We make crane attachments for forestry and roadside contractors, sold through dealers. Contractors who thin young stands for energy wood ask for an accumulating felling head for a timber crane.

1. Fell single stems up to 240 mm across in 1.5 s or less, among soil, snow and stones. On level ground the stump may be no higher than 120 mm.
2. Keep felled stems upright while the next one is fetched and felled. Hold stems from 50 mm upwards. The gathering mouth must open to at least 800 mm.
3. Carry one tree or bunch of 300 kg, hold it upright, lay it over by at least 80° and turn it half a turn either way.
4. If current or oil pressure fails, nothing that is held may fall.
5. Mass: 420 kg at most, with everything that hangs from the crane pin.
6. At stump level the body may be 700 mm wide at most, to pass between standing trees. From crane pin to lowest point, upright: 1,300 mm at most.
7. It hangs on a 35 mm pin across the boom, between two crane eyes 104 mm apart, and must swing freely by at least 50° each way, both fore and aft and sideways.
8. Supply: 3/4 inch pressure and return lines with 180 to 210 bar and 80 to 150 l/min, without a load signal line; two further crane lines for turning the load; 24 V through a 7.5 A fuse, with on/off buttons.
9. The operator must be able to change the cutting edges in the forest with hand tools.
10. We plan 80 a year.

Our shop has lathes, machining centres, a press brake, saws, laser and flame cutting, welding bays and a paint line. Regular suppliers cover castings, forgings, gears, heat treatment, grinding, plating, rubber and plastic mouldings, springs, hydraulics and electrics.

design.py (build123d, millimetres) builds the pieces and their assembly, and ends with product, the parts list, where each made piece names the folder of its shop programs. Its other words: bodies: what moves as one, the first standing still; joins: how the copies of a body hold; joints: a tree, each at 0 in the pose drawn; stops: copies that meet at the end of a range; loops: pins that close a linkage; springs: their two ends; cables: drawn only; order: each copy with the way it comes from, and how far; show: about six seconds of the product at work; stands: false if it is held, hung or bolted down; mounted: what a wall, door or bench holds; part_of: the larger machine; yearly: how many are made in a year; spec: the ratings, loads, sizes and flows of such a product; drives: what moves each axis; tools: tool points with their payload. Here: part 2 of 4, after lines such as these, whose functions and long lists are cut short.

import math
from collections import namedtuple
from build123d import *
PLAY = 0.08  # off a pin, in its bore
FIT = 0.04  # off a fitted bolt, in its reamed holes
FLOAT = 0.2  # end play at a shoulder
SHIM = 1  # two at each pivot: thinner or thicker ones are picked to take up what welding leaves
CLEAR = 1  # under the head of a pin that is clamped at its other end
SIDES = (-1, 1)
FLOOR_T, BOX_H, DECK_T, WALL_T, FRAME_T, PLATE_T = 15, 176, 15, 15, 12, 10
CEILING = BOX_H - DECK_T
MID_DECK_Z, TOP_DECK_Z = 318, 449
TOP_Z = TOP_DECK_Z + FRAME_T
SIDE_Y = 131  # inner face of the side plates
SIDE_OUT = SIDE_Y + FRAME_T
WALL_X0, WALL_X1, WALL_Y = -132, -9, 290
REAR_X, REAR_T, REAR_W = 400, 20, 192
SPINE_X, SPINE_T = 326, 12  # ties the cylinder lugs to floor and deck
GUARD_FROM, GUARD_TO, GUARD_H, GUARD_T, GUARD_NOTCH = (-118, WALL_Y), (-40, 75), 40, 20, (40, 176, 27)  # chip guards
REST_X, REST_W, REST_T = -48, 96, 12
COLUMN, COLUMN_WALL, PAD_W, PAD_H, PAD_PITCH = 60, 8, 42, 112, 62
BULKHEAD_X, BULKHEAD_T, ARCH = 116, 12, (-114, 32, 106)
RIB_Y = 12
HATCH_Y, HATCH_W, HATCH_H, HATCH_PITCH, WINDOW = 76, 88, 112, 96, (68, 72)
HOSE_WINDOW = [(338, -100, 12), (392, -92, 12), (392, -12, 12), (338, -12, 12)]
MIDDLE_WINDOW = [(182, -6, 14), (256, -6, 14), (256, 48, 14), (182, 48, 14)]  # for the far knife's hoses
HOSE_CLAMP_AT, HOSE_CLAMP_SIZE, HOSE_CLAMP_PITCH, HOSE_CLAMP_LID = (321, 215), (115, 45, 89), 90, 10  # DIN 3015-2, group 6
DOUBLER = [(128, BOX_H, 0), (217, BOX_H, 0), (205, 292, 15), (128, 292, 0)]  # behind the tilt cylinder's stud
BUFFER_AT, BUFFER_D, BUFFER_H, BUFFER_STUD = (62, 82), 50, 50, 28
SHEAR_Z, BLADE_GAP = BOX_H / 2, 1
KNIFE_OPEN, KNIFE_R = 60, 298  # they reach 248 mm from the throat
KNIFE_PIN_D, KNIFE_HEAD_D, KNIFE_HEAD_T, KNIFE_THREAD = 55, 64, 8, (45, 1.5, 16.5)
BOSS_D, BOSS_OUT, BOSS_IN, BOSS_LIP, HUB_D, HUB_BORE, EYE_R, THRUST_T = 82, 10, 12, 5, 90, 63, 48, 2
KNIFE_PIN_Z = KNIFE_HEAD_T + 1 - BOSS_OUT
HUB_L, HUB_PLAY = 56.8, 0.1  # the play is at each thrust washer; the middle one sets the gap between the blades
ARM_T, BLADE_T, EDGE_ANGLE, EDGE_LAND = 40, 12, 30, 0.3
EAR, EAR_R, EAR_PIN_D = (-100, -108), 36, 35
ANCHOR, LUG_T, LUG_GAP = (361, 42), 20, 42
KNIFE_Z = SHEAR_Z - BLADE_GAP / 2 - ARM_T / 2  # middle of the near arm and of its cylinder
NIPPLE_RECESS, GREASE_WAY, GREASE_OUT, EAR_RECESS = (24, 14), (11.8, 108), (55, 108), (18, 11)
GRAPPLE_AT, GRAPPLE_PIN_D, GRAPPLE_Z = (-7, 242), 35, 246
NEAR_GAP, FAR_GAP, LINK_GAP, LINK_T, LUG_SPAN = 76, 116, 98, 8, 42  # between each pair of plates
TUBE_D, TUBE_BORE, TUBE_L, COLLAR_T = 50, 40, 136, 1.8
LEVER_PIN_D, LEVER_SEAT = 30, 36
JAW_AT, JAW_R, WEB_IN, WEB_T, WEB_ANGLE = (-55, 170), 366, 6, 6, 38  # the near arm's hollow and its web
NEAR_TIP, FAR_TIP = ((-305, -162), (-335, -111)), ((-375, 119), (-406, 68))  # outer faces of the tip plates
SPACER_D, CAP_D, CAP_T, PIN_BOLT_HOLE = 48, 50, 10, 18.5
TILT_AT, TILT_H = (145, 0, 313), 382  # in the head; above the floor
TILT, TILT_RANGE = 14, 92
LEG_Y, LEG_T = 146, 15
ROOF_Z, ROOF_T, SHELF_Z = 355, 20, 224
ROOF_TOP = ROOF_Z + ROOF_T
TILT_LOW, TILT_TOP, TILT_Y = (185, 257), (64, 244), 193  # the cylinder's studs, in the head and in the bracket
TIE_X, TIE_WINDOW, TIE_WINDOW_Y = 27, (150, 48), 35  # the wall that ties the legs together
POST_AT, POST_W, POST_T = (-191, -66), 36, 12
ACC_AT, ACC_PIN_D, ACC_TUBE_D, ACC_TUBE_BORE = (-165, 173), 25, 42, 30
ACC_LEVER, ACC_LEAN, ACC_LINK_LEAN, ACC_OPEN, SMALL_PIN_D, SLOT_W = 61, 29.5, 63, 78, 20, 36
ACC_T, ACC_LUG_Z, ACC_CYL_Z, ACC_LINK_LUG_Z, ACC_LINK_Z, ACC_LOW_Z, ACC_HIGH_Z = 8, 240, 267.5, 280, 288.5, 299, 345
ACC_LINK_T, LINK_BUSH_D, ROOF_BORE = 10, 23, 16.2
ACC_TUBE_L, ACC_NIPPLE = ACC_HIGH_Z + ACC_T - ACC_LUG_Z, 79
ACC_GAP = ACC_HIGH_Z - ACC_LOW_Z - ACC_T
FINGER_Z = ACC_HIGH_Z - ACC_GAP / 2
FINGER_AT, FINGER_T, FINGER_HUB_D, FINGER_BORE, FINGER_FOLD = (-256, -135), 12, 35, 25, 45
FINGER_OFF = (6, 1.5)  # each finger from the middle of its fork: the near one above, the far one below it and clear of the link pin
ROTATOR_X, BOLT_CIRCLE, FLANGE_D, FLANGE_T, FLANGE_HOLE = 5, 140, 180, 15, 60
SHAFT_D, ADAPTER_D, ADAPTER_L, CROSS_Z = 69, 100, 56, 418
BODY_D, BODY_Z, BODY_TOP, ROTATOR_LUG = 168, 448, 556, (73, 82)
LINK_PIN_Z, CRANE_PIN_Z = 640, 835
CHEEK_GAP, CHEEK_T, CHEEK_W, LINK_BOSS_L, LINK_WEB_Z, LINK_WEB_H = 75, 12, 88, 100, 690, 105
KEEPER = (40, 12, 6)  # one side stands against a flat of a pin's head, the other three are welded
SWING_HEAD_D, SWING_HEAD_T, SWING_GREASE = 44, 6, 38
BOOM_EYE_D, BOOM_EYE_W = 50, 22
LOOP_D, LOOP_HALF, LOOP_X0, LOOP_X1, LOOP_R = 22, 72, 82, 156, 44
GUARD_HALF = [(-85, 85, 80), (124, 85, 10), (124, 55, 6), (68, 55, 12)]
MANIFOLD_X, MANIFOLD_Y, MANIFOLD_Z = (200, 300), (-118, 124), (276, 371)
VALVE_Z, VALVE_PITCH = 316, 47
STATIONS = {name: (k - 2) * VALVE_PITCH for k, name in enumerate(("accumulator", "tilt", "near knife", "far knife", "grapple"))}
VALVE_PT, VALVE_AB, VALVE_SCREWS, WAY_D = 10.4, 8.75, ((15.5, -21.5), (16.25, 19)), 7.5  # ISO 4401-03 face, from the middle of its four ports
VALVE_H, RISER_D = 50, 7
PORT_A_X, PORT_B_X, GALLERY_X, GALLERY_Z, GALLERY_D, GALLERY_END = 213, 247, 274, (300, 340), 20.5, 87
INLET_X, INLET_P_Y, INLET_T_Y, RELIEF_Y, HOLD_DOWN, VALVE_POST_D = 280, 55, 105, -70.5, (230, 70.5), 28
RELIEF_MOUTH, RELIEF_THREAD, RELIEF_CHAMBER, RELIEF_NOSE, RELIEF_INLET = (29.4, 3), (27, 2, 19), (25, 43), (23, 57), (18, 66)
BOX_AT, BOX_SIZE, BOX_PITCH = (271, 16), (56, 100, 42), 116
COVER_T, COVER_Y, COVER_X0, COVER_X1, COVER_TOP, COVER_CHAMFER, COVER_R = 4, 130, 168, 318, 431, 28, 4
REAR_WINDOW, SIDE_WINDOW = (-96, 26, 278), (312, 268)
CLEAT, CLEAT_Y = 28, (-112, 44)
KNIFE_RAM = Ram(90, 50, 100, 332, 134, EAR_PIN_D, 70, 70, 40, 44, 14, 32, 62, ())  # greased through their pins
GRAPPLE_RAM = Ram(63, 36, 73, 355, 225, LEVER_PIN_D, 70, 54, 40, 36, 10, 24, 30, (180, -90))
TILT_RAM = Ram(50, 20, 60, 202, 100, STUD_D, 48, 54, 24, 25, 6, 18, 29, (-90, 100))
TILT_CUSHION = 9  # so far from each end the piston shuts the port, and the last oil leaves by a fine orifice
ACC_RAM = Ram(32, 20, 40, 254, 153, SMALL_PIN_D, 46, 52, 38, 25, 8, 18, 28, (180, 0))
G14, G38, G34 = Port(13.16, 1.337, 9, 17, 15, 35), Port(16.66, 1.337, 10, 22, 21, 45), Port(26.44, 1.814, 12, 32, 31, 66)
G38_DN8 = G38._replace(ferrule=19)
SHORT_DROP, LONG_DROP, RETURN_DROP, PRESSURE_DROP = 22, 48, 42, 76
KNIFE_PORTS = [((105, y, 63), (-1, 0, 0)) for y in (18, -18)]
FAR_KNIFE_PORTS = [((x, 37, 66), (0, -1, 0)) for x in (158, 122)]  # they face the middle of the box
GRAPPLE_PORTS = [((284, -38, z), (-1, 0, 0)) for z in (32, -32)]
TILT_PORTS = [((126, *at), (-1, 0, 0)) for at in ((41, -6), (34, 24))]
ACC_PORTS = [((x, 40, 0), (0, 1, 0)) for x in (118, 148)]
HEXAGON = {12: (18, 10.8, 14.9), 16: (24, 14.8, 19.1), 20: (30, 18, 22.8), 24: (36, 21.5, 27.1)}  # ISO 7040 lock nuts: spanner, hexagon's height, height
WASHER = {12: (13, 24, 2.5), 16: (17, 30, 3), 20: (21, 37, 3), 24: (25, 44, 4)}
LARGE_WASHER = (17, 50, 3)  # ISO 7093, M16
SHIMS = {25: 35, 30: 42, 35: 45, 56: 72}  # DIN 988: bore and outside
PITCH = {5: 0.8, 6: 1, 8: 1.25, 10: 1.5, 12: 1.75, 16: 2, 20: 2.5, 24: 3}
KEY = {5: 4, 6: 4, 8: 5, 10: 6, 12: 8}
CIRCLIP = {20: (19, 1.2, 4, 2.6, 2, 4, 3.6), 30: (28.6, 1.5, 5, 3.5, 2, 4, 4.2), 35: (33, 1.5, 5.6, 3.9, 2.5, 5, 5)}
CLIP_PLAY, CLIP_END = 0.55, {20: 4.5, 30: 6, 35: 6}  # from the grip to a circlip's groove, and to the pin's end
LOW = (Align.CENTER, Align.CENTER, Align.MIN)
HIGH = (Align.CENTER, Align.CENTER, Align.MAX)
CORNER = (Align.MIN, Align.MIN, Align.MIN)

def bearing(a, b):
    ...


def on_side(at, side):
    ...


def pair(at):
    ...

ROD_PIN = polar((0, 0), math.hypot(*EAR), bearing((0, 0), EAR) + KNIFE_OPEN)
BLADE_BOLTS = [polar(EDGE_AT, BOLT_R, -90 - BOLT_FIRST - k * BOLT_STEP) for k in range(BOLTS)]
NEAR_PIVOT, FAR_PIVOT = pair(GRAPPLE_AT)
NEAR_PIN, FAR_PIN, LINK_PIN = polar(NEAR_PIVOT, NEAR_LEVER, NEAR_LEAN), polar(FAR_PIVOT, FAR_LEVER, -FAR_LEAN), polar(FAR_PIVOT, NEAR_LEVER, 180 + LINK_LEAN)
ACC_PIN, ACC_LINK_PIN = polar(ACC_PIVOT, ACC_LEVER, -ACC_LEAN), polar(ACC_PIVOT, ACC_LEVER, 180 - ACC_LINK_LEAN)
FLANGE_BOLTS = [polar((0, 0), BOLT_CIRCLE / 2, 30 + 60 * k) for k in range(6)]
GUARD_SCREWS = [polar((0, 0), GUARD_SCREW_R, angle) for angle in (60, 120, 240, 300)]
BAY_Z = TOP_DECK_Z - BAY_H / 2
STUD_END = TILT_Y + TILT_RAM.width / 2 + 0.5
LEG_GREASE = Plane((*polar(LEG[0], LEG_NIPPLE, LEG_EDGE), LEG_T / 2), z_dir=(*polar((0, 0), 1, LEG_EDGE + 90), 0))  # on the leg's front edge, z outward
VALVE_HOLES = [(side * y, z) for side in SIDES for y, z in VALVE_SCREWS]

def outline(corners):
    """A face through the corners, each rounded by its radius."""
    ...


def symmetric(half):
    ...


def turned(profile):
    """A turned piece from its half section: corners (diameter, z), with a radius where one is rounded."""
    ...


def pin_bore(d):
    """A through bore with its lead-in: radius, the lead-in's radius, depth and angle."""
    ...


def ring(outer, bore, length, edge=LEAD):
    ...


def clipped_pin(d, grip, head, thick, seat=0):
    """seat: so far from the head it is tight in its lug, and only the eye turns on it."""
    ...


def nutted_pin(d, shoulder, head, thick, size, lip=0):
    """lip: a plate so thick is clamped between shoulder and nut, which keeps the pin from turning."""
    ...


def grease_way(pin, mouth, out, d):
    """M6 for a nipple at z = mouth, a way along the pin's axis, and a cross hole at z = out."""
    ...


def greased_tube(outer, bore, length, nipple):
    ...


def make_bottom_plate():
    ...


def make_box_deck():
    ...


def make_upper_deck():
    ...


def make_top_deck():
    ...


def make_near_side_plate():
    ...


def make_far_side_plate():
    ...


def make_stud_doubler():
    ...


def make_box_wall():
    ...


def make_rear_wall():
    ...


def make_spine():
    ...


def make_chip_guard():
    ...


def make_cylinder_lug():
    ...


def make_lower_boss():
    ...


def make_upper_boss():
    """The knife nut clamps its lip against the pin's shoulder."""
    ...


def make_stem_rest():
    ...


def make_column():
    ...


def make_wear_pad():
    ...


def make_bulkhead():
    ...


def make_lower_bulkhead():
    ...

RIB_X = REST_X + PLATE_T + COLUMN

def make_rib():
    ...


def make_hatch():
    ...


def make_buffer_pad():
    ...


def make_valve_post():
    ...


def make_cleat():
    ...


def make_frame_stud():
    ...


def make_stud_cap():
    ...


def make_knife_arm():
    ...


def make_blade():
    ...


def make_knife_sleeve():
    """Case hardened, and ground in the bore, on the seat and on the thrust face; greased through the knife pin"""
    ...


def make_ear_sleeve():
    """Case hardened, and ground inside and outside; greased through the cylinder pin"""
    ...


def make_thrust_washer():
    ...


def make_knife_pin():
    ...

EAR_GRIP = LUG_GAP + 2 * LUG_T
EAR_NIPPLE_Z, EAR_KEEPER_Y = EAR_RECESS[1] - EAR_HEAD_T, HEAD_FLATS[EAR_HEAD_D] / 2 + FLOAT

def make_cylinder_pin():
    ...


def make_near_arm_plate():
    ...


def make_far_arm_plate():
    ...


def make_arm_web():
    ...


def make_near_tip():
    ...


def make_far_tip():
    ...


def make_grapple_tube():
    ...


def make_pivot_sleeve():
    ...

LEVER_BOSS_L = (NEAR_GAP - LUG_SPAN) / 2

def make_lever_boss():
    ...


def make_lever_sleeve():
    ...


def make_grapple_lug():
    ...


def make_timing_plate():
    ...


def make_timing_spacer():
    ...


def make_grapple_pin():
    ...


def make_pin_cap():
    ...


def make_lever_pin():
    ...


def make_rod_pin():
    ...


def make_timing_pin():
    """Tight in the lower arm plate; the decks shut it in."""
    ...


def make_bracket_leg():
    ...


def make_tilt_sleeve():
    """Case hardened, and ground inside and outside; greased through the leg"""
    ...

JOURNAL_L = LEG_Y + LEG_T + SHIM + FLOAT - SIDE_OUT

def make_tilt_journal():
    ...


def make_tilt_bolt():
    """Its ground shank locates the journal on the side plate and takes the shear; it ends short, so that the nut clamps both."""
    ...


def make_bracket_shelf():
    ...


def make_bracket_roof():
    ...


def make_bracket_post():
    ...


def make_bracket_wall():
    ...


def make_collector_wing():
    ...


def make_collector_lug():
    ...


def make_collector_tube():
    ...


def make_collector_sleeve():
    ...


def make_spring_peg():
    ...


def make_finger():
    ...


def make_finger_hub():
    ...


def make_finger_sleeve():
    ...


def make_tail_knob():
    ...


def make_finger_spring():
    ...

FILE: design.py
def make_collector_pin():
    return nutted_pin(ACC_PIN_D, ROOF_Z - SHELF_Z + CLEAR, 35, 5, 16, ROOF_T)


def make_collector_lever_pin():
    return clipped_pin(SMALL_PIN_D, ACC_LOW_Z + ACC_T - ACC_LUG_Z, 30, 5, ACC_T)


def make_collector_link_pin():
    return clipped_pin(SMALL_PIN_D, ACC_LOW_Z + ACC_T - ACC_LINK_LUG_Z, 30, 5, ACC_T)


def make_finger_pin():
    return nutted_pin(SMALL_PIN_D, ACC_GAP + 2 * ACC_T + FLOAT, 30, 5, 12)


# ======== rotator adapter, hose guard and swing link

def make_adapter_flange():
    with BuildPart() as flange:
        with BuildSketch():
            Circle(FLANGE_D / 2)
            Circle(FLANGE_HOLE / 2, mode=Mode.SUBTRACT)
            with Locations(*FLANGE_BOLTS):
                Circle(8.75, mode=Mode.SUBTRACT)
        extrude(amount=FLANGE_T)
    return flange.part


ADAPTER_Z, ADAPTER_FLATS = ROOF_TOP + FLANGE_T, 92


def make_adapter_hub():
    with BuildPart() as hub:  # takes the rotator's 69 mm shaft and its 30 mm cross pin
        add(ring(ADAPTER_D, SHAFT_D, ADAPTER_L, 1))
        Box(2 * ADAPTER_D, ADAPTER_FLATS, ADAPTER_L, align=LOW, mode=Mode.INTERSECT)
        with Locations(Plane.XZ * Pos(0, CROSS_Z - ADAPTER_Z)):
            Hole(LEVER_PIN_D / 2)
        with Locations(Plane.YZ.offset(ADAPTER_D / 2) * Pos(0, CROSS_Z - ADAPTER_Z)):
            Hole(6, ADAPTER_D / 2)  # M12 for the screw that takes up the shaft's play
    return hub.part


def make_cross_pin():
    return nutted_pin(LEVER_PIN_D, ADAPTER_FLATS - CLEAR, 40, 6, 24)  # a little short, so that the nut clamps the hub


def make_guard_plate():
    with BuildPart() as plate:
        with BuildSketch():
            add(symmetric(GUARD_HALF))
            RectangleRounded(ROTATOR_LUG[0] + 12, ROTATOR_LUG[1] + 12, 10, mode=Mode.SUBTRACT)
            with Locations(*GUARD_SCREWS):
                Circle(5.5, mode=Mode.SUBTRACT)
        extrude(amount=ACC_T)
    return plate.part


def make_guard_loop():
    with BuildPart() as loop:
        with BuildLine() as path:
            FilletPolyline((LOOP_X0, -LOOP_HALF), (LOOP_X1, -LOOP_HALF), (LOOP_X1, LOOP_HALF), (LOOP_X0, LOOP_HALF), radius=LOOP_R)
        with BuildSketch(Plane.YZ.offset(LOOP_X0)), Locations((-LOOP_HALF, 0)):
            Circle(LOOP_D / 2)
        sweep(path=path.line)
    return loop.part


def make_link_cheek():
    half, top = CHEEK_W / 2, CRANE_PIN_Z - LINK_PIN_Z + 22
    with BuildPart() as cheek:
        extrude(outline([(-half, -half, half - 2), (half, -half, half - 2), (half, top, 8), (-half, top, 8)]), amount=CHEEK_T)
        with Locations((0, 0, CHEEK_T)):
            CounterSinkHole(*pin_bore(LEVER_PIN_D))
    return cheek.part


def make_link_web():
    with BuildPart() as web:
        with BuildSketch():
            Rectangle(CHEEK_GAP, LINK_WEB_H)
            with Locations((0, -14)):
                SlotOverall(56, 16, rotation=90, mode=Mode.SUBTRACT)
        extrude(amount=PLATE_T)
    return web.part


def make_link_boss():
    return greased_tube(CHEEK_GAP, TUBE_BORE, LINK_BOSS_L, LINK_BOSS_L / 2)


SWING_GRIP = CHEEK_GAP + 2 * CHEEK_T
CRANE_GRIP = LINK_BOSS_L + 2 * COLLAR_T + FLOAT + BOOM_EYE_W


def make_swing_pin():
    return grease_way(nutted_pin(LEVER_PIN_D, SWING_GRIP + FLOAT, SWING_HEAD_D, SWING_HEAD_T, 20), -SWING_HEAD_T, SWING_GREASE, LEVER_PIN_D)


def make_keeper():
    with BuildPart() as keeper:
        Box(*KEEPER, align=(Align.CENTER, Align.MIN, Align.MIN))
    return keeper.part


def make_crane_pin():
    return nutted_pin(GRAPPLE_PIN_D, CRANE_GRIP + FLOAT, BOOM_EYE_D, BOOM_EYE_W, 24)


def make_crane_collar():
    return ring(BOOM_EYE_D, GRAPPLE_PIN_D, BOOM_EYE_W, 1)


# ======== manifold and cover

def manifold_holes():
    """Each hole: mouth, way in, drill, depth at full diameter, and its thread (diameter, pitch, depth) or None."""
    (x0, x1), (y0, y1), (z0, z1) = MANIFOLD_X, MANIFOLD_Y, MANIFOLD_Z
    up, down, back, plug = (0, 0, 1), (0, 0, -1), (1, 0, 0), (22, 1.5, 13)
    holes = [((GALLERY_X, y0, GALLERY_Z[0]), (0, 1, 0), GALLERY_D, GALLERY_END - y0, plug),  # pressure gallery
             ((GALLERY_X, y1, GALLERY_Z[1]), (0, -1, 0), GALLERY_D, y1 + GALLERY_END, plug),  # return gallery
             ((INLET_X, INLET_P_Y, z0), up, 24.5, 20, (G34.d, G34.pitch, G34.deep + 1)),
             ((INLET_X, INLET_T_Y, z0), up, 24.5, 16, (G34.d, G34.pitch, G34.deep + 1)),
             ((INLET_X, INLET_T_Y, z0), up, 18, GALLERY_Z[1] + 4 - z0, None)]
    for name, y in STATIONS.items():
        port, core = (G14, 11.8) if name in ("accumulator", "tilt") else (G38, 15.25)
        for side, x, z in zip(SIDES, (PORT_A_X, PORT_B_X), GALLERY_Z):
            slant = Vector(GALLERY_X - x0, 0, z - VALVE_Z)
            holes += [((x0, y + side * VALVE_PT, VALVE_Z), tuple(slant.normalized()), WAY_D, round(slant.length) - 7, None),  # P, T
                      ((x0, y, VALVE_Z + side * VALVE_AB), back, WAY_D, x - x0 + 2, None),  # A, B
                      ((x, y, z0), up, core, port.deep + 5, (port.d, port.pitch, port.deep + 1)),
                      ((x, y, z0), up, RISER_D, VALVE_Z + side * VALVE_AB + 2 - z0, None)]
        holes += [((x0, y + dy, VALVE_Z + dz), back, 4.2, 14, (5, PITCH[5], 12)) for dy, dz in VALVE_HOLES]
    holes += [((*at, z1), down, 11, z1 - z0, None) for at in pair(HOLD_DOWN)]
    return holes + [((BOX_AT[0], BOX_AT[1] + side * BOX_PITCH / 2, z1), down, 4.2, 12, (5, PITCH[5], 10)) for side in SIDES]


def relief_cavity():
    """Joins the galleries. The nose seal passes the return gallery in the wider chamber and enters its reamed seat over a 30 degree lead-in."""
    (mouth, seat), (size, _, tapped_to), (chamber, deep), (nose, reamed), (inlet, drilled) = RELIEF_MOUTH, RELIEF_THREAD, RELIEF_CHAMBER, RELIEF_NOSE, RELIEF_INLET
    lead, pilot = (chamber - nose) / 2 / math.tan(math.radians(30)), nose - 0.25
    return turned([(0, -2), (mouth, -2), (mouth, seat), (size, seat), (size, tapped_to), (chamber, tapped_to), (chamber, deep), (nose, deep + lead), (nose, reamed), (pilot, reamed),
                   (pilot, reamed + 1), (inlet, reamed + 1 + 0.3 * (pilot - inlet)), (inlet, drilled), (0, drilled + 0.3 * inlet)])


def make_manifold():
    with BuildPart() as block:
        with Locations((MANIFOLD_X[0], MANIFOLD_Y[0], MANIFOLD_Z[0])):
            Box(*[b - a for a, b in (MANIFOLD_X, MANIFOLD_Y, MANIFOLD_Z)], align=CORNER)
        drills = [Plane((GALLERY_X, RELIEF_Y, MANIFOLD_Z[1]), z_dir=(0, 0, -1)) * relief_cavity()]
        for at, way, d, depth, thread in manifold_holes():
            mouth = [(0, -2), (thread[0], -2), (thread[0], thread[2]), (d, thread[2])] if thread else [(0, -2), (d, -2)]
            drills.append(Plane(at, z_dir=way) * turned([*mouth, (d, depth), (0, depth + 0.3 * d)]))
        add(drills, mode=Mode.SUBTRACT)
    return block.part


COVER_FRONT = BULKHEAD_X + BULKHEAD_T + 1
COVER_SECTION = [(COVER_X1, BOX_H), (COVER_X1, COVER_TOP - COVER_CHAMFER), (COVER_X1 - COVER_CHAMFER, COVER_TOP), (COVER_FRONT, COVER_TOP)]
COVER_SCREW_X = BULKHEAD_X + BULKHEAD_T + CLEAT / 2


def cover_face(front, inset=0.0):
    """What the cover's outer face encloses, seen from the side; with inset, its inner face."""
    shift = inset * math.tan(math.radians(22.5))
    (x1, z0), (_, z1), (x2, top) = COVER_SECTION[:3]
    radius = COVER_R + COVER_T - inset
    return outline([(front, z0, 0), (x1 - inset, z0, 0), (x1 - inset, z1 - shift, radius), (x2 - shift, top - inset, radius), (front, top - inset, 0)])


def make_cover_back():
    half = COVER_Y - COVER_T
    with BuildPart() as cover:
        with BuildSketch(Plane.XZ):
            add(cover_face(COVER_FRONT))
            add(cover_face(COVER_FRONT, COVER_T), mode=Mode.SUBTRACT)
        extrude(amount=half, both=True)
        with BuildSketch(Plane.YZ.offset(COVER_X1)):
            y0, y1, top = REAR_WINDOW
            add(outline([(y0, BOX_H, 0), (y1, BOX_H, 0), (y1, top, 12), (y0, top, 12)]))
            with Locations(*[(y, BOX_H + CLEAT / 2) for y in CLEAT_Y]):
                Circle(4.5)
        extrude(amount=-COVER_T, mode=Mode.SUBTRACT)
        with Locations((COVER_SCREW_X, 0, COVER_TOP)):
            Hole(4.5, COVER_T)
    return cover.part


def make_near_cover_side():
    (x1, _, _), (x2, top, _) = DOUBLER[1:3]
    with BuildPart() as side:
        with BuildSketch():
            add(cover_face(COVER_X0))
            add(outline([(COVER_X0, BOX_H, 0), (x1 + 2, BOX_H, 0), (x2 + 2, top + 2, 8), (COVER_X0, top + 2, 0)]), mode=Mode.SUBTRACT)  # round the doubler
        extrude(amount=COVER_T)
    return side.part


def make_far_cover_side():
    with BuildPart() as side:
        with BuildSketch():
            add(cover_face(COVER_X0))
            add(outline([(COVER_X0, BOX_H, 0), (SIDE_WINDOW[0], BOX_H, 0), (*SIDE_WINDOW, 12), (COVER_X0, SIDE_WINDOW[1], 0)]), mode=Mode.SUBTRACT)
        extrude(amount=COVER_T)
    return side.part


# ======== bought units

def eye_nipple(ram, end):
    """On the base eye (0) or the rod eye (1), z outward."""
    return Rot(Z=ram.nipples[end]) * Pos((ram.eye, ram.rod_eye)[end] / 2, 0, 0) * Plane.YZ.location


def barrel(ram, block, pipe, ports, port):
    """A cylinder's tube along x from its base pin, with a port block (two corners) and a pipe (y, z, diameter, ends) to the far chamber."""
    front, (y, z, d, *ends) = ram.shut - ram.nose, pipe
    chamber = ram.neck + ram.base + ram.piston + ram.stroke
    with BuildPart() as tube:
        with Locations(block[0]):
            Box(*(Vector(block[1]) - Vector(block[0])), align=CORNER)
        chamfer(tube.edges().filter_by(Axis.X), 1.5)
        with Locations(Plane.YZ):
            add(turned([(0, ram.neck), (ram.tube - 8, ram.neck), (ram.tube, ram.neck + 4), (ram.tube, front - 12), (ram.tube - 2, front - 12), (ram.tube - 2, front - 10),
                        (ram.tube, front - 10), (ram.tube, front - 2), (ram.tube - 4, front), (0, front)]))
        with Locations((ends[0], y, z)), Locations(Plane.YZ):
            Cylinder(d / 2, ends[1] - ends[0], align=LOW)
        for x in ends:
            with Locations(Plane((x, 0, 0), z_dir=(0, y, z))):
                Cylinder(0.8 * d, math.hypot(y, z) + 0.65 * d, align=LOW)
        Cylinder(ram.eye / 2, ram.width)
        Box(ram.neck + 1, 0.7 * ram.eye, ram.width - 4, align=(Align.MIN, Align.CENTER, Align.CENTER))
        Hole(ram.pin / 2)
        with Locations(Plane.YZ):
            add(turned([(0, ram.neck + ram.base), (ram.bore, ram.neck + ram.base), (ram.bore, chamber), (ram.rod + 0.1, chamber), (ram.rod + 0.1, front), (0, front)]), mode=Mode.SUBTRACT)
        with Locations(*[Plane(at, z_dir=way) for at, way in ports]):
            Hole(port.d / 2, port.deep + 1)
        if ram.nipples:
            with Locations(eye_nipple(ram, 0)):
                Hole(3, ram.eye / 2)
    return tube.part


def piston_rod(ram):
    """Drawn shut; it ends in the rod eye's shank."""
    tail, end = ram.neck + ram.base, ram.shut - ram.nose + 2
    with BuildPart() as rod, Locations(Plane.YZ):
        add(turned([(0, tail), (ram.bore - 0.1, tail), (ram.bore - 0.1, tail + ram.piston), (ram.rod, tail + ram.piston), (ram.rod, end), (0, end)]))
    return rod.part


def rod_eye(ram):
    with BuildPart() as eye:
        Cylinder(ram.rod_eye / 2, ram.width)
        chamfer(eye.edges().filter_by(GeomType.CIRCLE), 3)
        with Locations(Plane.YZ.offset(2 - ram.nose)):
            Cylinder(ram.rod / 2 + 1.5, ram.nose - 2, align=LOW)
        Hole(ram.pin / 2)
        with Locations(eye_nipple(ram, 1)):
            Hole(3, ram.rod_eye / 2)
    return eye.part


def make_knife_barrel():
    return barrel(KNIFE_RAM, ((105, -32, 36), (140, 32, 77)), (0, 58, 16, 128, 236), KNIFE_PORTS, G38)


def make_far_knife_barrel():
    return barrel(KNIFE_RAM, ((106, 37, 30), (174, 52, 79)), (42, 40, 16, 66, 236), FAR_KNIFE_PORTS, G38)


def make_knife_rod():
    return piston_rod(KNIFE_RAM)


def make_knife_fork():
    ram, throat = KNIFE_RAM, 45
    with BuildPart() as fork:
        with BuildSketch():
            Circle(ram.rod_eye / 2)
            Polygon((-6, -34), (-6, 34), (-throat, ram.rod / 2), (2 - ram.nose, ram.rod / 2), (2 - ram.nose, -ram.rod / 2), (-throat, -ram.rod / 2), align=None)
        extrude(amount=EAR_GRIP / 2, both=True)
        Box(2 * throat, 2 * ram.rod_eye, LUG_GAP, mode=Mode.SUBTRACT)
        with Locations(Rot(Z=90) * Pos(0, EAR_KEEPER_Y, -EAR_GRIP / 2)):
            Box(*KEEPER, align=(Align.CENTER, Align.MIN, Align.MAX))
        Hole(ram.pin / 2)
    return fork.part


def make_grapple_barrel():
    return barrel(GRAPPLE_RAM, ((284, -51, -45), (319, -8, 45)), (-18, 36, 9, 58, 302), GRAPPLE_PORTS, G38)


def make_grapple_rod():
    return piston_rod(GRAPPLE_RAM)


def make_grapple_eye():
    return rod_eye(GRAPPLE_RAM)


def make_tilt_barrel():
    floor = TILT_RAM.neck + TILT_RAM.base
    gland = floor + TILT_RAM.piston + TILT_RAM.stroke
    return barrel(TILT_RAM, ((126, 14, -18), (156, 53, 36)), (29, -16, 7, floor + TILT_CUSHION, gland - TILT_CUSHION), TILT_PORTS, G14)


def make_tilt_rod():
    return piston_rod(TILT_RAM)


def make_tilt_eye():
    return rod_eye(TILT_RAM)


def make_collector_barrel():
    return barrel(ACC_RAM, ((105, 12, -12), (161, 40, 12)), (23, 0, 7, 46, 206), ACC_PORTS, G14)


def make_collector_rod():
    return piston_rod(ACC_RAM)


def make_collector_eye():
    return rod_eye(ACC_RAM)


ROTOR_D, ROTOR_Z, ROTOR_TOP = 110, 486, 530
ROTATOR_PORTS = [((96, y, 540), (1, 0, 0)) for y in (-16, 16)]


def make_rotator_housing():
    wide, deep = ROTATOR_LUG
    with BuildPart() as housing:
        add(turned([(0, BODY_Z), (104, BODY_Z), (BODY_D - 8, BODY_Z + 22), (BODY_D, BODY_Z + 26), (BODY_D, 490), (132, 490), (132, 522), (BODY_D, 522), (BODY_D, BODY_TOP - 3), (BODY_D - 6, BODY_TOP), (0, BODY_TOP)]))
        with Locations((0, 0, 490)), PolarLocations(74, 12, 15):
            Cylinder(6, 32, align=LOW)  # the screws that hold its three rings together
        with Locations((96, 0, 524)):
            Box(40, 64, BODY_TOP - 524, align=(Align.MAX, Align.CENTER, Align.MIN))  # port boss
        with BuildSketch(Plane.YZ):
            add(outline([(-deep / 2, BODY_TOP, 0), (deep / 2, BODY_TOP, 0), (deep / 2, LINK_PIN_Z + deep / 2, deep / 2 - 1), (-deep / 2, LINK_PIN_Z + deep / 2, deep / 2 - 1)]))
            with Locations((0, LINK_PIN_Z)):
                Circle(LEVER_PIN_D / 2, mode=Mode.SUBTRACT)
        extrude(amount=wide / 2, both=True)
        add(turned([(0, BODY_Z), (SHAFT_D, BODY_Z), (SHAFT_D, ROTOR_Z - 0.1), (ROTOR_D + 0.1, ROTOR_Z - 0.1), (ROTOR_D + 0.1, ROTOR_TOP + 0.1), (0, ROTOR_TOP + 0.1)]), mode=Mode.SUBTRACT)
        with Locations(Pos(Z=BODY_TOP)), Locations(*GUARD_SCREWS):
            Hole(5, 20)
        with Locations(*[Plane(at, z_dir=way) for at, way in ROTATOR_PORTS]):
            Hole(G38.d / 2, G38.deep + 1)
    return housing.part


def make_rotator_shaft():
    d = SHAFT_D - PLAY
    with BuildPart() as shaft:
        add(turned([(0, ADAPTER_Z + 1), (d - 4, ADAPTER_Z + 1), (d, ADAPTER_Z + 3), (d, ROTOR_Z), (ROTOR_D, ROTOR_Z), (ROTOR_D, ROTOR_TOP), (0, ROTOR_TOP)]))
        with Locations(Plane.YZ * Pos(0, CROSS_Z)):
            Hole(LEVER_PIN_D / 2)
    return shaft.part


VALVE_PLUG = (86, 0, 2)  # in the valve's own sizes: its face on z = 0, its spool along x


def make_valve():
    with BuildPart() as valve:
        Box(70, VALVE_PITCH - 1, VALVE_H, align=LOW)
        chamfer(valve.edges().filter_by(Axis.X).group_by(Axis.Z)[-1], 3)
        with Locations(Plane.YZ * Pos(0, 24)):
            add(turned([(0, -105), (24, -105), (24, -94), (42, -94), (45, -92), (45, -37), (22, -37), (22, 37), (45, 37), (45, 92), (42, 94), (24, 94), (24, 105), (0, 105)]))  # two coils
        with Locations((VALVE_PLUG[0] - 8, 0, VALVE_PLUG[2] + 6)):
            Box(24, 20, 24)  # keyed plug for both coils
        with Locations(Pos(Z=VALVE_H)), Locations(*[(z, y) for y, z in VALVE_HOLES]):
            CounterBoreHole(2.75, 4.75, 8)
    return valve.part


def make_relief_valve():
    size, nose, end = RELIEF_THREAD[0], RELIEF_NOSE[0] - FIT, 1 - RELIEF_NOSE[1]
    with BuildPart() as valve:
        add(turned([(0, end), (nose - 1, end), (nose, end + 1), (nose, -RELIEF_CHAMBER[1]), (20, -RELIEF_CHAMBER[1]), (20, -16), (size, -16), (size, 0), (24, 0), (24, 34), (8, 34), (8, 44), (0, 44)]))
        with BuildSketch():
            RegularPolygon(16, 6, major_radius=False)
        extrude(amount=16)
    return valve.part


def make_hose_clamp():
    long, wide, high = HOSE_CLAMP_SIZE
    with BuildPart() as clamp:  # two shells and their steel lid
        Box(long, wide, high, align=LOW)
        with Locations((0, 0, high)):
            Box(long + 5, wide, HOSE_CLAMP_LID, align=LOW)
        with Locations((0, 0, high / 2)):
            Cylinder(60.3 / 2, wide, rotation=(90, 0, 0), mode=Mode.SUBTRACT)
            with GridLocations(long, 0, 2, 1):
                Box(6, wide, 2, mode=Mode.SUBTRACT)
        with GridLocations(HOSE_CLAMP_PITCH, 0, 2, 1):
            Hole(6.75)
    return clamp.part


BOX_GLANDS = [(-BOX_SIZE[0] / 2 - 10, (k - 2) * 18, 24) for k in range(5)]
BOX_INLET = (14, BOX_SIZE[1] / 2 + 10, 24)


def make_junction_box():
    with BuildPart() as box:
        Box(*BOX_SIZE, align=LOW)
        fillet(box.edges().filter_by(Axis.Z), 6)
        Box(16, BOX_PITCH + 12, 4, align=LOW)  # feet
        with Locations(*[Plane(at, z_dir=(1, 0, 0)) for at in BOX_GLANDS], Plane(BOX_INLET, z_dir=(0, -1, 0))):
            Cylinder(7, 11, align=LOW)
        with GridLocations(0, BOX_PITCH, 1, 2):
            Hole(2.75)
    return box.part


def hose_socket(port, length):
    """Swivel nut and crimped ferrule along z."""
    with BuildPart() as socket:
        with BuildSketch():
            RegularPolygon(port.spanner / 2, 6, major_radius=False)
        extrude(amount=0.35 * length)
        add(turned([(0, 0), (port.d - 2, 0), (port.d - 2, 0.42 * length), (port.ferrule, 0.46 * length), (port.ferrule, length), (0, length)]))
    return socket.part


def hose_end(port):
    with BuildPart() as end:
        add(hose_socket(port, port.reach))
        Cylinder(port.d / 2, port.deep, align=HIGH)
        Hole(port.d / 2 - 3)
    return end.part


def hose_elbow(port, drop):
    """A swivel elbow whose hose leaves along x, drop above the port."""
    with BuildPart() as elbow:
        add(turned([(0, -port.deep), (port.d, -port.deep), (port.d, 0), (port.d + 1, 0), (port.d + 1, drop + port.d / 2 - 2), (port.d - 4, drop + port.d / 2 + 1), (0, drop + port.d / 2 + 1)]))
        with BuildSketch():
            RegularPolygon(port.spanner / 2, 6, major_radius=False)
        extrude(amount=8)
        with Locations(Plane.YZ * Pos(0, drop)):
            Cylinder(port.d / 2 - 1, 0.3 * port.reach, align=LOW)
            with Locations((0, 0, 0.3 * port.reach)):
                add(hose_socket(port, 0.7 * port.reach))
            Cylinder(port.d / 2 - 3, port.reach, align=LOW, mode=Mode.SUBTRACT)
        with Locations((0, 0, -port.deep)):
            Cylinder(port.d / 2 - 3.5, port.deep + drop + port.d / 2 - 4, align=LOW, mode=Mode.SUBTRACT)
    return elbow.part


def port_plug(d, length, key):
    with BuildPart() as plug:
        Cylinder(d / 2, length, align=HIGH)
        with BuildSketch():
            RegularPolygon(key / 2, 6, major_radius=False)
        extrude(amount=-0.6 * length, mode=Mode.SUBTRACT)
    return plug.part


def make_buffer():
    with BuildPart() as buffer:
        Cylinder(BUFFER_D / 2, BUFFER_H, align=LOW)
        fillet(buffer.edges().sort_by(Axis.Z)[-1], 4)
        Cylinder(5, BUFFER_STUD - 3, align=HIGH)
    return buffer.part


def grommet(window, thick):
    """Lines a window that moving hoses pass: a barb below the plate and a lip above it."""
    with BuildPart() as lining:
        extrude(window, amount=thick)
        extrude(offset(window, amount=0.8, mode=Mode.PRIVATE), amount=-2)
        extrude(Pos(Z=thick) * offset(window, amount=3, mode=Mode.PRIVATE), amount=2)
        extrude(offset(window, amount=-2, mode=Mode.PRIVATE), amount=thick + 2, both=True, mode=Mode.SUBTRACT)
    return lining.part


def make_arch_edging():
    """Lines the arch for the grapple's hoses; it is open below, where the arch stands on the deck."""
    y0, y1, high = ARCH
    with BuildPart() as edging:
        add(grommet(outline([(y0, -10, 0), (y1, -10, 0), (y1, high, 15), (y0, high, 15)]), BULKHEAD_T))
        split(bisect_by=Plane((0, 1, 0), z_dir=(0, 1, 0)))
    return edging.part


def grease_nipple(d, deep, spanner):
    """DIN 71412 A."""
    with BuildPart() as nipple:
        add(turned([(0, -deep), (d - 1.2, -deep), (d, 0.6 - deep), (d, 0), (6, 0), (6, 3), (4.9, 4.4), (4.9, 5.8), (6.5, 6.8), (6.5, 7.9), (3.2, 10.5), (0, 10.5)]))
        with BuildSketch():
            RegularPolygon(spanner / 2, 6, major_radius=False, rotation=30)
        extrude(amount=3)
        with Locations((0, 0, 10.5)):
            Cylinder(1, 1, mode=Mode.SUBTRACT)
        with Locations((0, 0, 9.6)):
            Sphere(0.9)  # the ball that closes it
        with Locations((0, 0, -deep)):
            Cylinder(1.25, deep + 3, align=LOW, mode=Mode.SUBTRACT)
    return nipple.part


def make_knife_nut():
    with BuildPart() as nut:  # KM 9
        add(turned([(63, 0), (65, 1), (65, 7), (58, 10), (KNIFE_THREAD[0], 10), (KNIFE_THREAD[0], 0)]))
        with PolarLocations(32.5, 4, 45):
            Box(5, 6, 30, mode=Mode.SUBTRACT)
    return nut.part


def socket_screw(size, length, head, sunk=0):
    """head: the section of its head; the key's socket is in its top."""
    top = head[-1][1]
    with BuildPart() as screw:
        add(turned([(0, -length), (size - 1, -length), (size, 0.5 - length), (size, -sunk), *head, (0, top)]))
        with BuildSketch(Plane.XY.offset(top)):
            RegularPolygon((KEY[size] if top < size else math.ceil(0.75 * size)) / 2, 6, major_radius=False)
        extrude(amount=-0.38 * size, mode=Mode.SUBTRACT)
    return screw.part


def cap_screw(size, length):
    d = {5: 8.5, 10: 16}[size]
    return socket_screw(size, length, [(d, 0), (d, 0.9 * size), (d - 0.2 * size, size)])


def sunk_screw(size, length):
    return socket_screw(size, length, [(2.24 * size, 0)], 0.62 * size)


def button_screw(size, length):
    d = 1.75 * size
    return socket_screw(size, length, [(d, 0), (d, 0.08 * size), (0.88 * d, 0.28 * size), (0.65 * d, 0.46 * size), (0.45 * d, 0.55 * size)])


def hexagon(spanner, high):
    with BuildPart() as head:
        with BuildSketch():
            RegularPolygon(spanner / 2, 6, major_radius=False)
        extrude(amount=high)
        add(turned([(0, 0), (spanner - 0.2, 0), (1.2 * spanner, 0.06 * spanner), (1.2 * spanner, high - 0.06 * spanner), (spanner - 0.2, high), (0, high)]), mode=Mode.INTERSECT)
    return head.part


def hex_bolt(size, length):
    with BuildPart() as bolt:
        add(hexagon(HEXAGON[size][0], 0.625 * size))
        add(turned([(0, -length), (size - 1.2, -length), (size, 0.6 - length), (size, 0), (0, 0)]))
    return bolt.part


def lock_nut(size):
    spanner, high, total = HEXAGON[size]
    with BuildPart() as nut:
        add(hexagon(spanner, high))
        with Locations((0, 0, high)):
            Cone(0.47 * spanner, 0.4 * spanner, total - high, align=LOW)
        Hole(size / 2)
    return nut.part


def flat_ring(bore, outer, thick):
    return turned([(bore, 0), (outer, 0), (outer, thick), (bore, thick)])

def circlip(size):
    groove, thick, lug, broad, hole, wide, gap = CIRCLIP[size]
    inner, across = groove / 2, gap / 2 + wide / 2
    with BuildPart() as clip:
        with BuildSketch() as face:
            with Locations((0, 0.2 * broad)):
                Circle(inner + 0.8 * broad)  # off centre: the ring thins towards its lugs
            with Locations((-across, -0.6 * inner), (across, -0.6 * inner)):
                Rectangle(wide, inner + lug, align=(Align.CENTER, Align.MAX))
            Circle(inner + lug, mode=Mode.INTERSECT)
            Circle(inner, mode=Mode.SUBTRACT)
            Rectangle(gap, inner + 2 * lug, align=(Align.CENTER, Align.MAX), mode=Mode.SUBTRACT)
            fillet(face.vertices(), 0.15 * broad)
            down = math.sqrt((inner + lug - hole) ** 2 - across**2)
            with Locations((-across, -down), (across, -down)):
                Circle(hole / 2, mode=Mode.SUBTRACT)  # for the pliers
        extrude(amount=thick)
    return clip.part


# ======== places

BRACKET = Pos(0, 0, TILT_H)
HEAD = BRACKET * Rot(0, -TILT, 0) * Pos(-Vector(TILT_AT))
ROTATOR = BRACKET * Pos(ROTATOR_X, 0, 0)
OVER = Rot(180, 0, 0)  # turned over about x
ALONG = Rot(90, 0, 0)  # a plate drawn in x and z, its thickness toward -y
ACROSS = Plane.YZ.location  # a plate drawn in y and z, its thickness toward +x
KNIFE_SIDES = [HEAD, HEAD * Pos(Z=2 * SHEAR_Z) * OVER]
KNIVES = [side * Rot(Z=KNIFE_OPEN) * Pos(Z=KNIFE_Z - ARM_T / 2) for side in KNIFE_SIDES]
FINGERS = [BRACKET, BRACKET * Pos(Z=2 * FINGER_Z) * OVER]


def spot(place, *at):
    return tuple((place * Pos(*at)).position)


def way(place, *along):
    return tuple(Vector(spot(place, *along)) - place.position)


def aim(a, b, z):
    """At a, with x toward b."""
    return Pos(*a, z) * Rot(Z=bearing(a, b))


def outward(side, x, y, z):
    """On that side, with z pointing away from the middle."""
    return Pos(x, side * y, z) * Rot(-90 * side, 0, 0)


def flat(side, z, thick):
    """A near-side plate lying at z, or the same turned over on the far side."""
    return Pos(Z=z) if side < 0 else Pos(Z=z + thick) * OVER


def facing(at, along):
    return Plane(at, z_dir=along).location


TILT_FOOT = spot(BRACKET.inverse() * HEAD, TILT_LOW[0], 0, TILT_LOW[1])[::2]
KNIFE_RAMS = [side * aim(on_side(ANCHOR, -1), ROD_PIN, KNIFE_Z) for side in KNIFE_SIDES]
GRAPPLE_RAM_AT = HEAD * aim(NEAR_PIN, FAR_PIN, GRAPPLE_Z)
TILT_RAM_AT = BRACKET * Pos(Y=-TILT_Y) * ALONG * aim(TILT_TOP, TILT_FOOT, 0)
ACC_RAM_AT = BRACKET * aim(on_side(ACC_PIN, 1), ACC_PIN, ACC_CYL_Z)
KNIFE_SPAN, GRAPPLE_SPAN, TILT_SPAN, ACC_SPAN = math.dist(on_side(ANCHOR, -1), ROD_PIN), math.dist(NEAR_PIN, FAR_PIN), math.dist(TILT_TOP, TILT_FOOT), 2 * abs(ACC_PIN[1])
TIMING = HEAD * aim(NEAR_PIN, LINK_PIN, GRAPPLE_Z)
TIMING_SPACER = TIMING * Pos(math.dist(NEAR_PIN, LINK_PIN), 0, -LINK_GAP / 2) * Rot(Z=90)
LEVER_BOSSES = [HEAD * Pos(*NEAR_PIN, GRAPPLE_Z + z) for z in (-NEAR_GAP / 2, LUG_SPAN / 2)]
LEVER_SLEEVES = [place * end * Pos(Z=-thick) for place, gap, thick in ((LEVER_BOSSES[0], NEAR_GAP, PLATE_T), (TIMING_SPACER, LINK_GAP, LINK_T)) for end in (Pos(), Pos(Z=gap) * Rot(Y=180))]
GRAPPLE_TUBES = [HEAD * Pos(*at, GRAPPLE_Z - TUBE_L / 2) * Rot(Z=turn) for at, turn in zip(pair(GRAPPLE_AT), (-42, -135))]
ACC_TUBES = [BRACKET * Pos(*at, ACC_LUG_Z) * Rot(Z=turn) for at, turn in zip(pair(ACC_AT), (10, 170))]
LINK_BOSS = ROTATOR * Pos(0, LINK_BOSS_L / 2, CRANE_PIN_Z) * ALONG * Rot(Z=180)
CRANE_PIN = ROTATOR * outward(1, 0, -LINK_BOSS_L / 2 - COLLAR_T - FLOAT / 2, CRANE_PIN_Z)
SWING_PIN = ROTATOR * Pos(-SWING_GRIP / 2, 0, LINK_PIN_Z) * ACROSS
CROSS_PIN = ROTATOR * Pos(-ADAPTER_FLATS / 2, 0, CROSS_Z) * ACROSS
LEVER_PIN = HEAD * Pos(*NEAR_PIN, GRAPPLE_Z - LINK_GAP / 2 - LINK_T)
FAR_ROD_PIN = HEAD * Pos(*FAR_PIN, GRAPPLE_Z - LUG_SPAN / 2 - PLATE_T)
# The knife cylinders' pins, with y toward the keeper: in the frame's lugs, then in the forks
EAR_PINS = [HEAD * Pos(*on_side(at, side), SHEAR_Z + side * (SHEAR_Z - KNIFE_Z) - EAR_GRIP / 2) * Rot(Z=side * turn - 90) for at, turn in ((ANCHOR, 0), (ROD_PIN, -bearing(ROD_PIN, on_side(ANCHOR, -1)))) for side in SIDES]
ACC_LEVER_PINS = [BRACKET * Pos(*at, ACC_LUG_Z) for at in pair(ACC_PIN)]
ACC_LINK_PIN_AT = BRACKET * Pos(*on_side(ACC_LINK_PIN, 1), ACC_LINK_LUG_Z)
FINGER_PINS = [BRACKET * Pos(*at, ACC_HIGH_Z + ACC_T) * OVER for at in pair(FINGER_AT)]
LEGS = [BRACKET * Pos(Y=y) * ALONG for y in (-LEG_Y, LEG_Y + LEG_T)]
JOURNALS = [BRACKET * outward(side, 0, SIDE_OUT, 0) for side in SIDES]
STUD_ENDS = [place * outward(-1, at[0], STUD_END, at[1]) for place, at in ((HEAD, TILT_LOW), (BRACKET, TILT_TOP))]
PIN_FEET, PIN_TOPS = [[HEAD * Pos(*at, z) * turn for at in pair(GRAPPLE_AT)] for z, turn in ((CEILING - CLEAR, OVER), (TOP_Z, Pos()))]
VALVES = [HEAD * Plane((MANIFOLD_X[0], y, VALVE_Z), x_dir=(0, 0, 1), z_dir=(-1, 0, 0)).location for y in STATIONS.values()]
JUNCTION = HEAD * Pos(*BOX_AT, MANIFOLD_Z[1])
WEAR_PAD = HEAD * Pos(REST_X + PLATE_T, 0, BAY_Z) * ACROSS * Rot(0, 180, 0)
HATCHES = [HEAD * Pos(BULKHEAD_X, side * HATCH_Y, BAY_Z) * ACROSS * Rot(0, 180, 0) for side in SIDES]
CLEATS = [*[HEAD * Pos(COVER_X1 - COVER_T - PLATE_T, y, BOX_H + CLEAT / 2) * ACROSS for y in CLEAT_Y], HEAD * Pos(COVER_SCREW_X, 0, COVER_TOP - COVER_T - PLATE_T)]
FINGER_PLATES = [place * Pos(Z=FINGER_Z + off) for place, off in zip(FINGERS, FINGER_OFF)]
# Where the headed pins leave their lugs, by size
CLIP_SEATS = {20: [BRACKET * Pos(*at, ACC_LOW_Z + ACC_T) for at in (*pair(ACC_PIN), on_side(ACC_LINK_PIN, 1))],
              30: [LEVER_PIN * Pos(Z=LINK_GAP + 2 * LINK_T), FAR_ROD_PIN * Pos(Z=LUG_SPAN + 2 * PLATE_T)],
              35: [pin * Pos(Z=EAR_GRIP) for pin in EAR_PINS]}
# Seats of washer and lock nut, by thread
NUTS = {12: [pin * Pos(Z=ACC_GAP + 2 * ACC_T + FLOAT) for pin in FINGER_PINS],
        16: [*[ROTATOR * Pos(*at, ROOF_Z) * OVER for at in FLANGE_BOLTS], *[BRACKET * Pos(*at, ROOF_TOP) for at in pair(ACC_AT)], *[journal * Pos(Z=JOURNAL_L) for journal in JOURNALS]],
        20: [SWING_PIN * Pos(Z=SWING_GRIP + FLOAT)], 24: [CRANE_PIN * Pos(Z=CRANE_GRIP + FLOAT), CROSS_PIN * Pos(Z=ADAPTER_FLATS)]}
# The shims' undersides, by bore
SHIM_SEATS = {25: [BRACKET * Pos(*at, SHELF_Z + FRAME_T + k * SHIM) for at in pair(ACC_AT) for k in (0, 1)],
              30: [journal * Pos(Z=z) for journal in JOURNALS for z in (COLLAR_T, JOURNAL_L - SHIM)],
              35: [HEAD * Pos(*at, MID_DECK_Z - k * SHIM) for at in pair(GRAPPLE_AT) for k in (1, 2)],
              56: [side * Pos(Z=FLOOR_T + BOSS_IN) for side in KNIFE_SIDES]}
# Grease nipples, z outward: on tubes and bosses, on the legs and in the swing pin; then in the cylinders' eyes
GREASED_TUBES = [(GRAPPLE_TUBES, TUBE_D, TUBE_L / 2), (ACC_TUBES, ACC_TUBE_D, ACC_NIPPLE), ([LINK_BOSS], CHEEK_GAP, LINK_BOSS_L / 2), (LEVER_BOSSES, TUBE_D, LEVER_BOSS_L / 2), ([TIMING_SPACER], SPACER_D, LINK_GAP / 2)]
NIPPLES = [*[place * Pos(0, -d / 2, z) * ALONG for places, d, z in GREASED_TUBES for place in places], *[leg * LEG_GREASE.location for leg in LEGS], SWING_PIN * Pos(Z=-SWING_HEAD_T) * OVER]
EYE_NIPPLES = [place * Pos(end * span, 0, 0) * eye_nipple(ram, end)
               for place, ram, span in ((GRAPPLE_RAM_AT, GRAPPLE_RAM, GRAPPLE_SPAN), (TILT_RAM_AT, TILT_RAM, TILT_SPAN), (ACC_RAM_AT, ACC_RAM, ACC_SPAN)) for end in (0, 1)]


def under(x, y, turn=0):
    """A port in the manifold's underside; an elbow there points that many degrees from the rear toward the far side."""
    return HEAD * Pos(x, y, MANIFOLD_Z[0]) * Rot(Z=turn) * OVER


def work_ports(name, turn=0):
    return [under(x, STATIONS[name], turn) for x in (PORT_A_X, PORT_B_X)]


SMALL_ENDS = [*work_ports("accumulator"), *work_ports("tilt"), *[TILT_RAM_AT * facing(*port) for port in TILT_PORTS], *[ACC_RAM_AT * facing(*port) for port in ACC_PORTS]]
GRAPPLE_ENDS = [*work_ports("grapple"), *[GRAPPLE_RAM_AT * facing(*port) for port in GRAPPLE_PORTS]]
LARGE_ENDS = [*work_ports("far knife"), *[ram * facing(*port) for ram, places in zip(KNIFE_RAMS, (KNIFE_PORTS, FAR_KNIFE_PORTS)) for port in places]]
LONG_ELBOW = work_ports("near knife", -13)[0]
SHORT_ELBOWS = [work_ports("near knife", -11)[1], *[ROTATOR * Plane(at, x_dir=(0, 0, 1), z_dir=along).location for at, along in ROTATOR_PORTS]]
PRESSURE_ELBOW, RETURN_ELBOW = under(INLET_X, INLET_P_Y, 79), under(INLET_X, INLET_T_Y, 67)

if __name__ == "__main__":
    rib, box_wall, chip_guard, lug, keeper = make_rib(), make_box_wall(), make_chip_guard(), make_cylinder_lug(), make_keeper()
    hatch, buffer_pad, valve_post, cleat, stud_cap = make_hatch(), make_buffer_pad(), make_valve_post(), make_cleat(), make_stud_cap()
    knife_arm, blade, knife_sleeve, ear_sleeve = make_knife_arm(), make_blade(), make_knife_sleeve(), make_ear_sleeve()
    thrust_washer, cylinder_pin, knife_rod, knife_fork = make_thrust_washer(), make_cylinder_pin(), make_knife_rod(), make_knife_fork()
    near_plate, far_plate, grapple_tube, pivot_sleeve, lever_boss = make_near_arm_plate(), make_far_arm_plate(), make_grapple_tube(), make_pivot_sleeve(), make_lever_boss()
    grapple_lug, timing_plate, grapple_pin, pin_cap, lever_sleeve = make_grapple_lug(), make_timing_plate(), make_grapple_pin(), make_pin_cap(), make_lever_sleeve()
    leg, tilt_sleeve, journal, tilt_bolt = make_bracket_leg(), make_tilt_sleeve(), make_tilt_journal(), make_tilt_bolt()
    acc_wing, acc_lug, acc_tube, acc_sleeve, link_bush = make_collector_wing(), make_collector_lug(), make_collector_tube(), make_collector_sleeve(), flat_ring(SMALL_PIN_D, LINK_BUSH_D, ACC_LINK_T)
    peg, finger, finger_hub, finger_sleeve, knob, spring = make_spring_peg(), make_finger(), make_finger_hub(), make_finger_sleeve(), make_tail_knob(), make_finger_spring()
    acc_pin, acc_lever_pin, finger_pin, cheek, link_web = make_collector_pin(), make_collector_lever_pin(), make_finger_pin(), make_link_cheek(), make_link_web()
    valve, buffer, nipple, small_end, large_end = make_valve(), make_buffer(), grease_nipple(6, 5.5, 7), hose_end(G14), hose_end(G38)
    grapple_end, short_elbow, gallery_plug, large_washer = hose_end(G38_DN8), hose_elbow(G38, SHORT_DROP), port_plug(22, 8, 10), flat_ring(*LARGE_WASHER)
    nuts, washers, clips = {size: lock_nut(size) for size in NUTS}, {size: flat_ring(*WASHER[size]) for size in NUTS}, {size: circlip(size) for size in CIRCLIP}
    shims = {bore: flat_ring(bore, outer, SHIM) for bore, outer in SHIMS.items()}
    blade_screw, pin_screw, small_sunk_screw, bolt, pin_bolt, clamp_bolt = sunk_screw(12, 25), sunk_screw(10, 25), sunk_screw(8, 20), hex_bolt(16, 65), hex_bolt(16, 40), hex_bolt(12, 110)
    valve_screw, box_screw, post_screw, guard_screw, hatch_screw, cover_screw = cap_screw(5, 50), cap_screw(5, 12), cap_screw(10, 110), cap_screw(10, 25), button_screw(6, 12), button_screw(8, 16)

    assembly = Compound(children=[
        HEAD * make_bottom_plate(),  # Bottom plate-1
        HEAD * Pos(Z=CEILING) * make_box_deck(),  # Box deck-1
        HEAD * Pos(Z=CEILING) * grommet(outline(HOSE_WINDOW), DECK_T),  # Deck grommet-1
        HEAD * Pos(Z=CEILING) * grommet(outline(MIDDLE_WINDOW), DECK_T),  # Middle grommet-1
        HEAD * Pos(Z=MID_DECK_Z) * make_upper_deck(),  # Upper deck-1
        HEAD * Pos(Z=TOP_DECK_Z) * make_top_deck(),  # Top deck-1
        HEAD * Pos(Y=-SIDE_Y) * ALONG * make_near_side_plate(),  # Near side plate-1
        HEAD * Pos(Y=SIDE_Y) * ALONG * make_far_side_plate(),  # Far side plate-1
        HEAD * Pos(Y=FRAME_T - SIDE_Y) * ALONG * make_stud_doubler(),  # Stud doubler-1
        *[side * Pos(WALL_X0, -WALL_Y, FLOOR_T) * ALONG * box_wall for side in KNIFE_SIDES],  # Box wall
        HEAD * Pos(REAR_X, 0, FLOOR_T) * ACROSS * make_rear_wall(),  # Rear wall-1
        HEAD * Pos(SPINE_X, SPINE_T / 2, FLOOR_T) * ALONG * make_spine(),  # Spine-1
        *[side * aim(GUARD_FROM, GUARD_TO, FLOOR_T) * ALONG * Pos(GUARD_T * math.tan(math.radians(90 + bearing(GUARD_FROM, GUARD_TO))), 0, -GUARD_T) * chip_guard for side in reversed(KNIFE_SIDES)],  # Chip guard
        *[pin * Pos(Z=z) * Rot(Z=90) * lug for pin in EAR_PINS[:2] for z in (0, LUG_T + LUG_GAP)],  # Cylinder lug
        *[pin * Pos(0, EAR_KEEPER_Y, -KEEPER[2]) * keeper for pin in EAR_PINS[:2]],  # Lug keeper
        HEAD * make_lower_boss(),  # Lower boss-1
        HEAD * Pos(Z=CEILING) * make_upper_boss(),  # Upper boss-1
        HEAD * Pos(REST_X, 0, BOX_H) * ACROSS * make_stem_rest(),  # Stem rest-1
        HEAD * Pos(REST_X + PLATE_T + COLUMN / 2, 0, BAY_Z) * make_column(),  # Column-1
        WEAR_PAD * make_wear_pad(),  # Wear pad-1
        *[WEAR_PAD * Pos(0, side * PAD_PITCH / 2, PLATE_T) * small_sunk_screw for side in SIDES],  # Pad screw
        HEAD * Pos(BULKHEAD_X, 0, BAY_Z) * ACROSS * make_bulkhead(),  # Bulkhead-1
        HEAD * Pos(BULKHEAD_X, 0, BOX_H) * ACROSS * make_lower_bulkhead(),  # Lower bulkhead-1
        HEAD * Pos(BULKHEAD_X, 0, BOX_H) * ACROSS * make_arch_edging(),  # Arch edging-1
        *[HEAD * Pos(RIB_X, side * RIB_Y + FRAME_T / 2, BAY_Z) * ALONG * rib for side in SIDES],  # Rib
        *[place * hatch for place in HATCHES],  # Hatch
        *[place * Pos(0, side * HATCH_PITCH / 2, COVER_T) * hatch_screw for place in HATCHES for side in SIDES],  # Hatch screw
        *[HEAD * Pos(*at, TOP_Z) * buffer_pad for at in pair(BUFFER_AT)],  # Buffer pad
        *[HEAD * Pos(*at, TILT_AT[2] + SHELF_Z - BUFFER_H) * buffer for at in pair(BUFFER_AT)],  # Buffer
        *[HEAD * Pos(*at, BOX_H) * valve_post for at in pair(HOLD_DOWN)],  # Valve post
        *[place * cleat for place in CLEATS],  # Cleat
        HEAD * outward(-1, TILT_LOW[0], SIDE_OUT, TILT_LOW[1]) * make_frame_stud(),  # Frame stud-1

        *[knife * knife_arm for knife in KNIVES],  # Knife arm
        *[knife * Pos(Z=ARM_T - BLADE_T) * blade for knife in KNIVES],  # Blade
        *[knife * Pos(*at, ARM_T) * blade_screw for knife in KNIVES for at in BLADE_BOLTS],  # Blade screw
        *[knife * knife_sleeve for knife in KNIVES],  # Knife sleeve
        *[knife * Pos(*EAR) * ear_sleeve for knife in KNIVES],  # Ear sleeve
        *[HEAD * Pos(Z=SHEAR_Z + k * (HUB_L + THRUST_T + HUB_PLAY) - THRUST_T / 2) * thrust_washer for k in (-1, 0, 1)],  # Thrust washer
        HEAD * Pos(Z=KNIFE_PIN_Z) * make_knife_pin(),  # Knife pin-1
        HEAD * Pos(Z=BOX_H) * make_knife_nut(),  # Knife nut-1
        HEAD * Pos(Z=NIPPLE_RECESS[1] - BOSS_OUT + 1) * OVER * grease_nipple(G14.d, 8, 14),  # Knife nipple-1
        *[place * cylinder_pin for place in EAR_PINS],  # Cylinder pin
        *[place * Pos(Z=EAR_NIPPLE_Z) * OVER * nipple for place in EAR_PINS],  # Pin nipple
        *[place * Pos(Z=CLIP_PLAY) * clips[35] for place in CLIP_SEATS[35]],  # Circlip 35
        KNIFE_RAMS[0] * make_knife_barrel(),  # Knife barrel-1
        KNIFE_RAMS[1] * make_far_knife_barrel(),  # Far knife barrel-1
        *[ram * Pos(KNIFE_SPAN - KNIFE_RAM.shut, 0, 0) * knife_rod for ram in KNIFE_RAMS],  # Knife rod
        *[pin * Pos(Z=EAR_GRIP / 2) * Rot(Z=-90) * knife_fork for pin in EAR_PINS[2:]],  # Knife fork

        *[HEAD * Pos(Z=GRAPPLE_Z + z) * near_plate for z in (-NEAR_GAP / 2 - PLATE_T, NEAR_GAP / 2)],  # Near arm plate
        *[HEAD * Pos(Z=GRAPPLE_Z + z) * far_plate for z in (-FAR_GAP / 2 - PLATE_T, FAR_GAP / 2)],  # Far arm plate
        HEAD * Plane((JAW_AT[0], JAW_AT[1] - JAW_R - WEB_IN - WEB_T, GRAPPLE_Z - NEAR_GAP / 2), x_dir=(-1, 0, 0), z_dir=(0, 1, 0)).location * make_arm_web(),  # Arm web-1
        HEAD * aim(*NEAR_TIP, GRAPPLE_Z) * ALONG * make_near_tip(),  # Near tip-1
        HEAD * aim(*FAR_TIP, GRAPPLE_Z) * OVER * ALONG * make_far_tip(),  # Far tip-1
        *[place * grapple_tube for place in GRAPPLE_TUBES],  # Grapple tube
        *[place * end * pivot_sleeve for place, length in zip([*GRAPPLE_TUBES, LINK_BOSS], (TUBE_L, TUBE_L, LINK_BOSS_L)) for end in (Pos(), Pos(Z=length) * OVER)],  # Pivot sleeve
        *[place * lever_boss for place in LEVER_BOSSES],  # Lever boss
        *[place * lever_sleeve for place in LEVER_SLEEVES],  # Lever sleeve
        *[HEAD * aim(FAR_PIVOT, FAR_PIN, GRAPPLE_Z + z) * grapple_lug for z in (-LUG_SPAN / 2 - PLATE_T, LUG_SPAN / 2)],  # Grapple lug
        *[TIMING * Pos(Z=z) * timing_plate for z in (-LINK_GAP / 2 - LINK_T, LINK_GAP / 2)],  # Timing plate
        TIMING_SPACER * make_timing_spacer(),  # Timing spacer-1
        HEAD * Pos(*LINK_PIN, GRAPPLE_Z - TUBE_L / 2) * make_timing_pin(),  # Timing pin-1
        *[HEAD * Pos(*at, CEILING - CLEAR) * grapple_pin for at in pair(GRAPPLE_AT)],  # Grapple pin
        *[place * pin_cap for place in PIN_FEET],  # Pin cap
        *[place * Pos(Z=CAP_T) * pin_screw for place in PIN_FEET],  # Pin screw
        *[place * Pos(Z=WASHER[16][2]) * pin_bolt for place in PIN_TOPS],  # Pin bolt
        LEVER_PIN * make_lever_pin(),  # Lever pin-1
        FAR_ROD_PIN * make_rod_pin(),  # Rod pin-1
        *[place * Pos(Z=CLIP_PLAY) * clips[30] for place in CLIP_SEATS[30]],  # Circlip 30
        GRAPPLE_RAM_AT * make_grapple_barrel(),  # Grapple barrel-1
        GRAPPLE_RAM_AT * Pos(GRAPPLE_SPAN - GRAPPLE_RAM.shut, 0, 0) * make_grapple_rod(),  # Grapple rod-1
        GRAPPLE_RAM_AT * Pos(GRAPPLE_SPAN, 0, 0) * make_grapple_eye(),  # Grapple eye-1

        *[place * leg for place in LEGS],  # Bracket leg
        BRACKET * Pos(Z=SHELF_Z) * make_bracket_shelf(),  # Bracket shelf-1
        BRACKET * Pos(Z=ROOF_Z) * make_bracket_roof(),  # Bracket roof-1
        BRACKET * Pos(*POST_AT, SHELF_Z + FRAME_T) * ACROSS * make_bracket_post(),  # Bracket post-1
        BRACKET * Pos(TIE_X, 0, SHELF_Z + FRAME_T) * ACROSS * make_bracket_wall(),  # Bracket wall-1
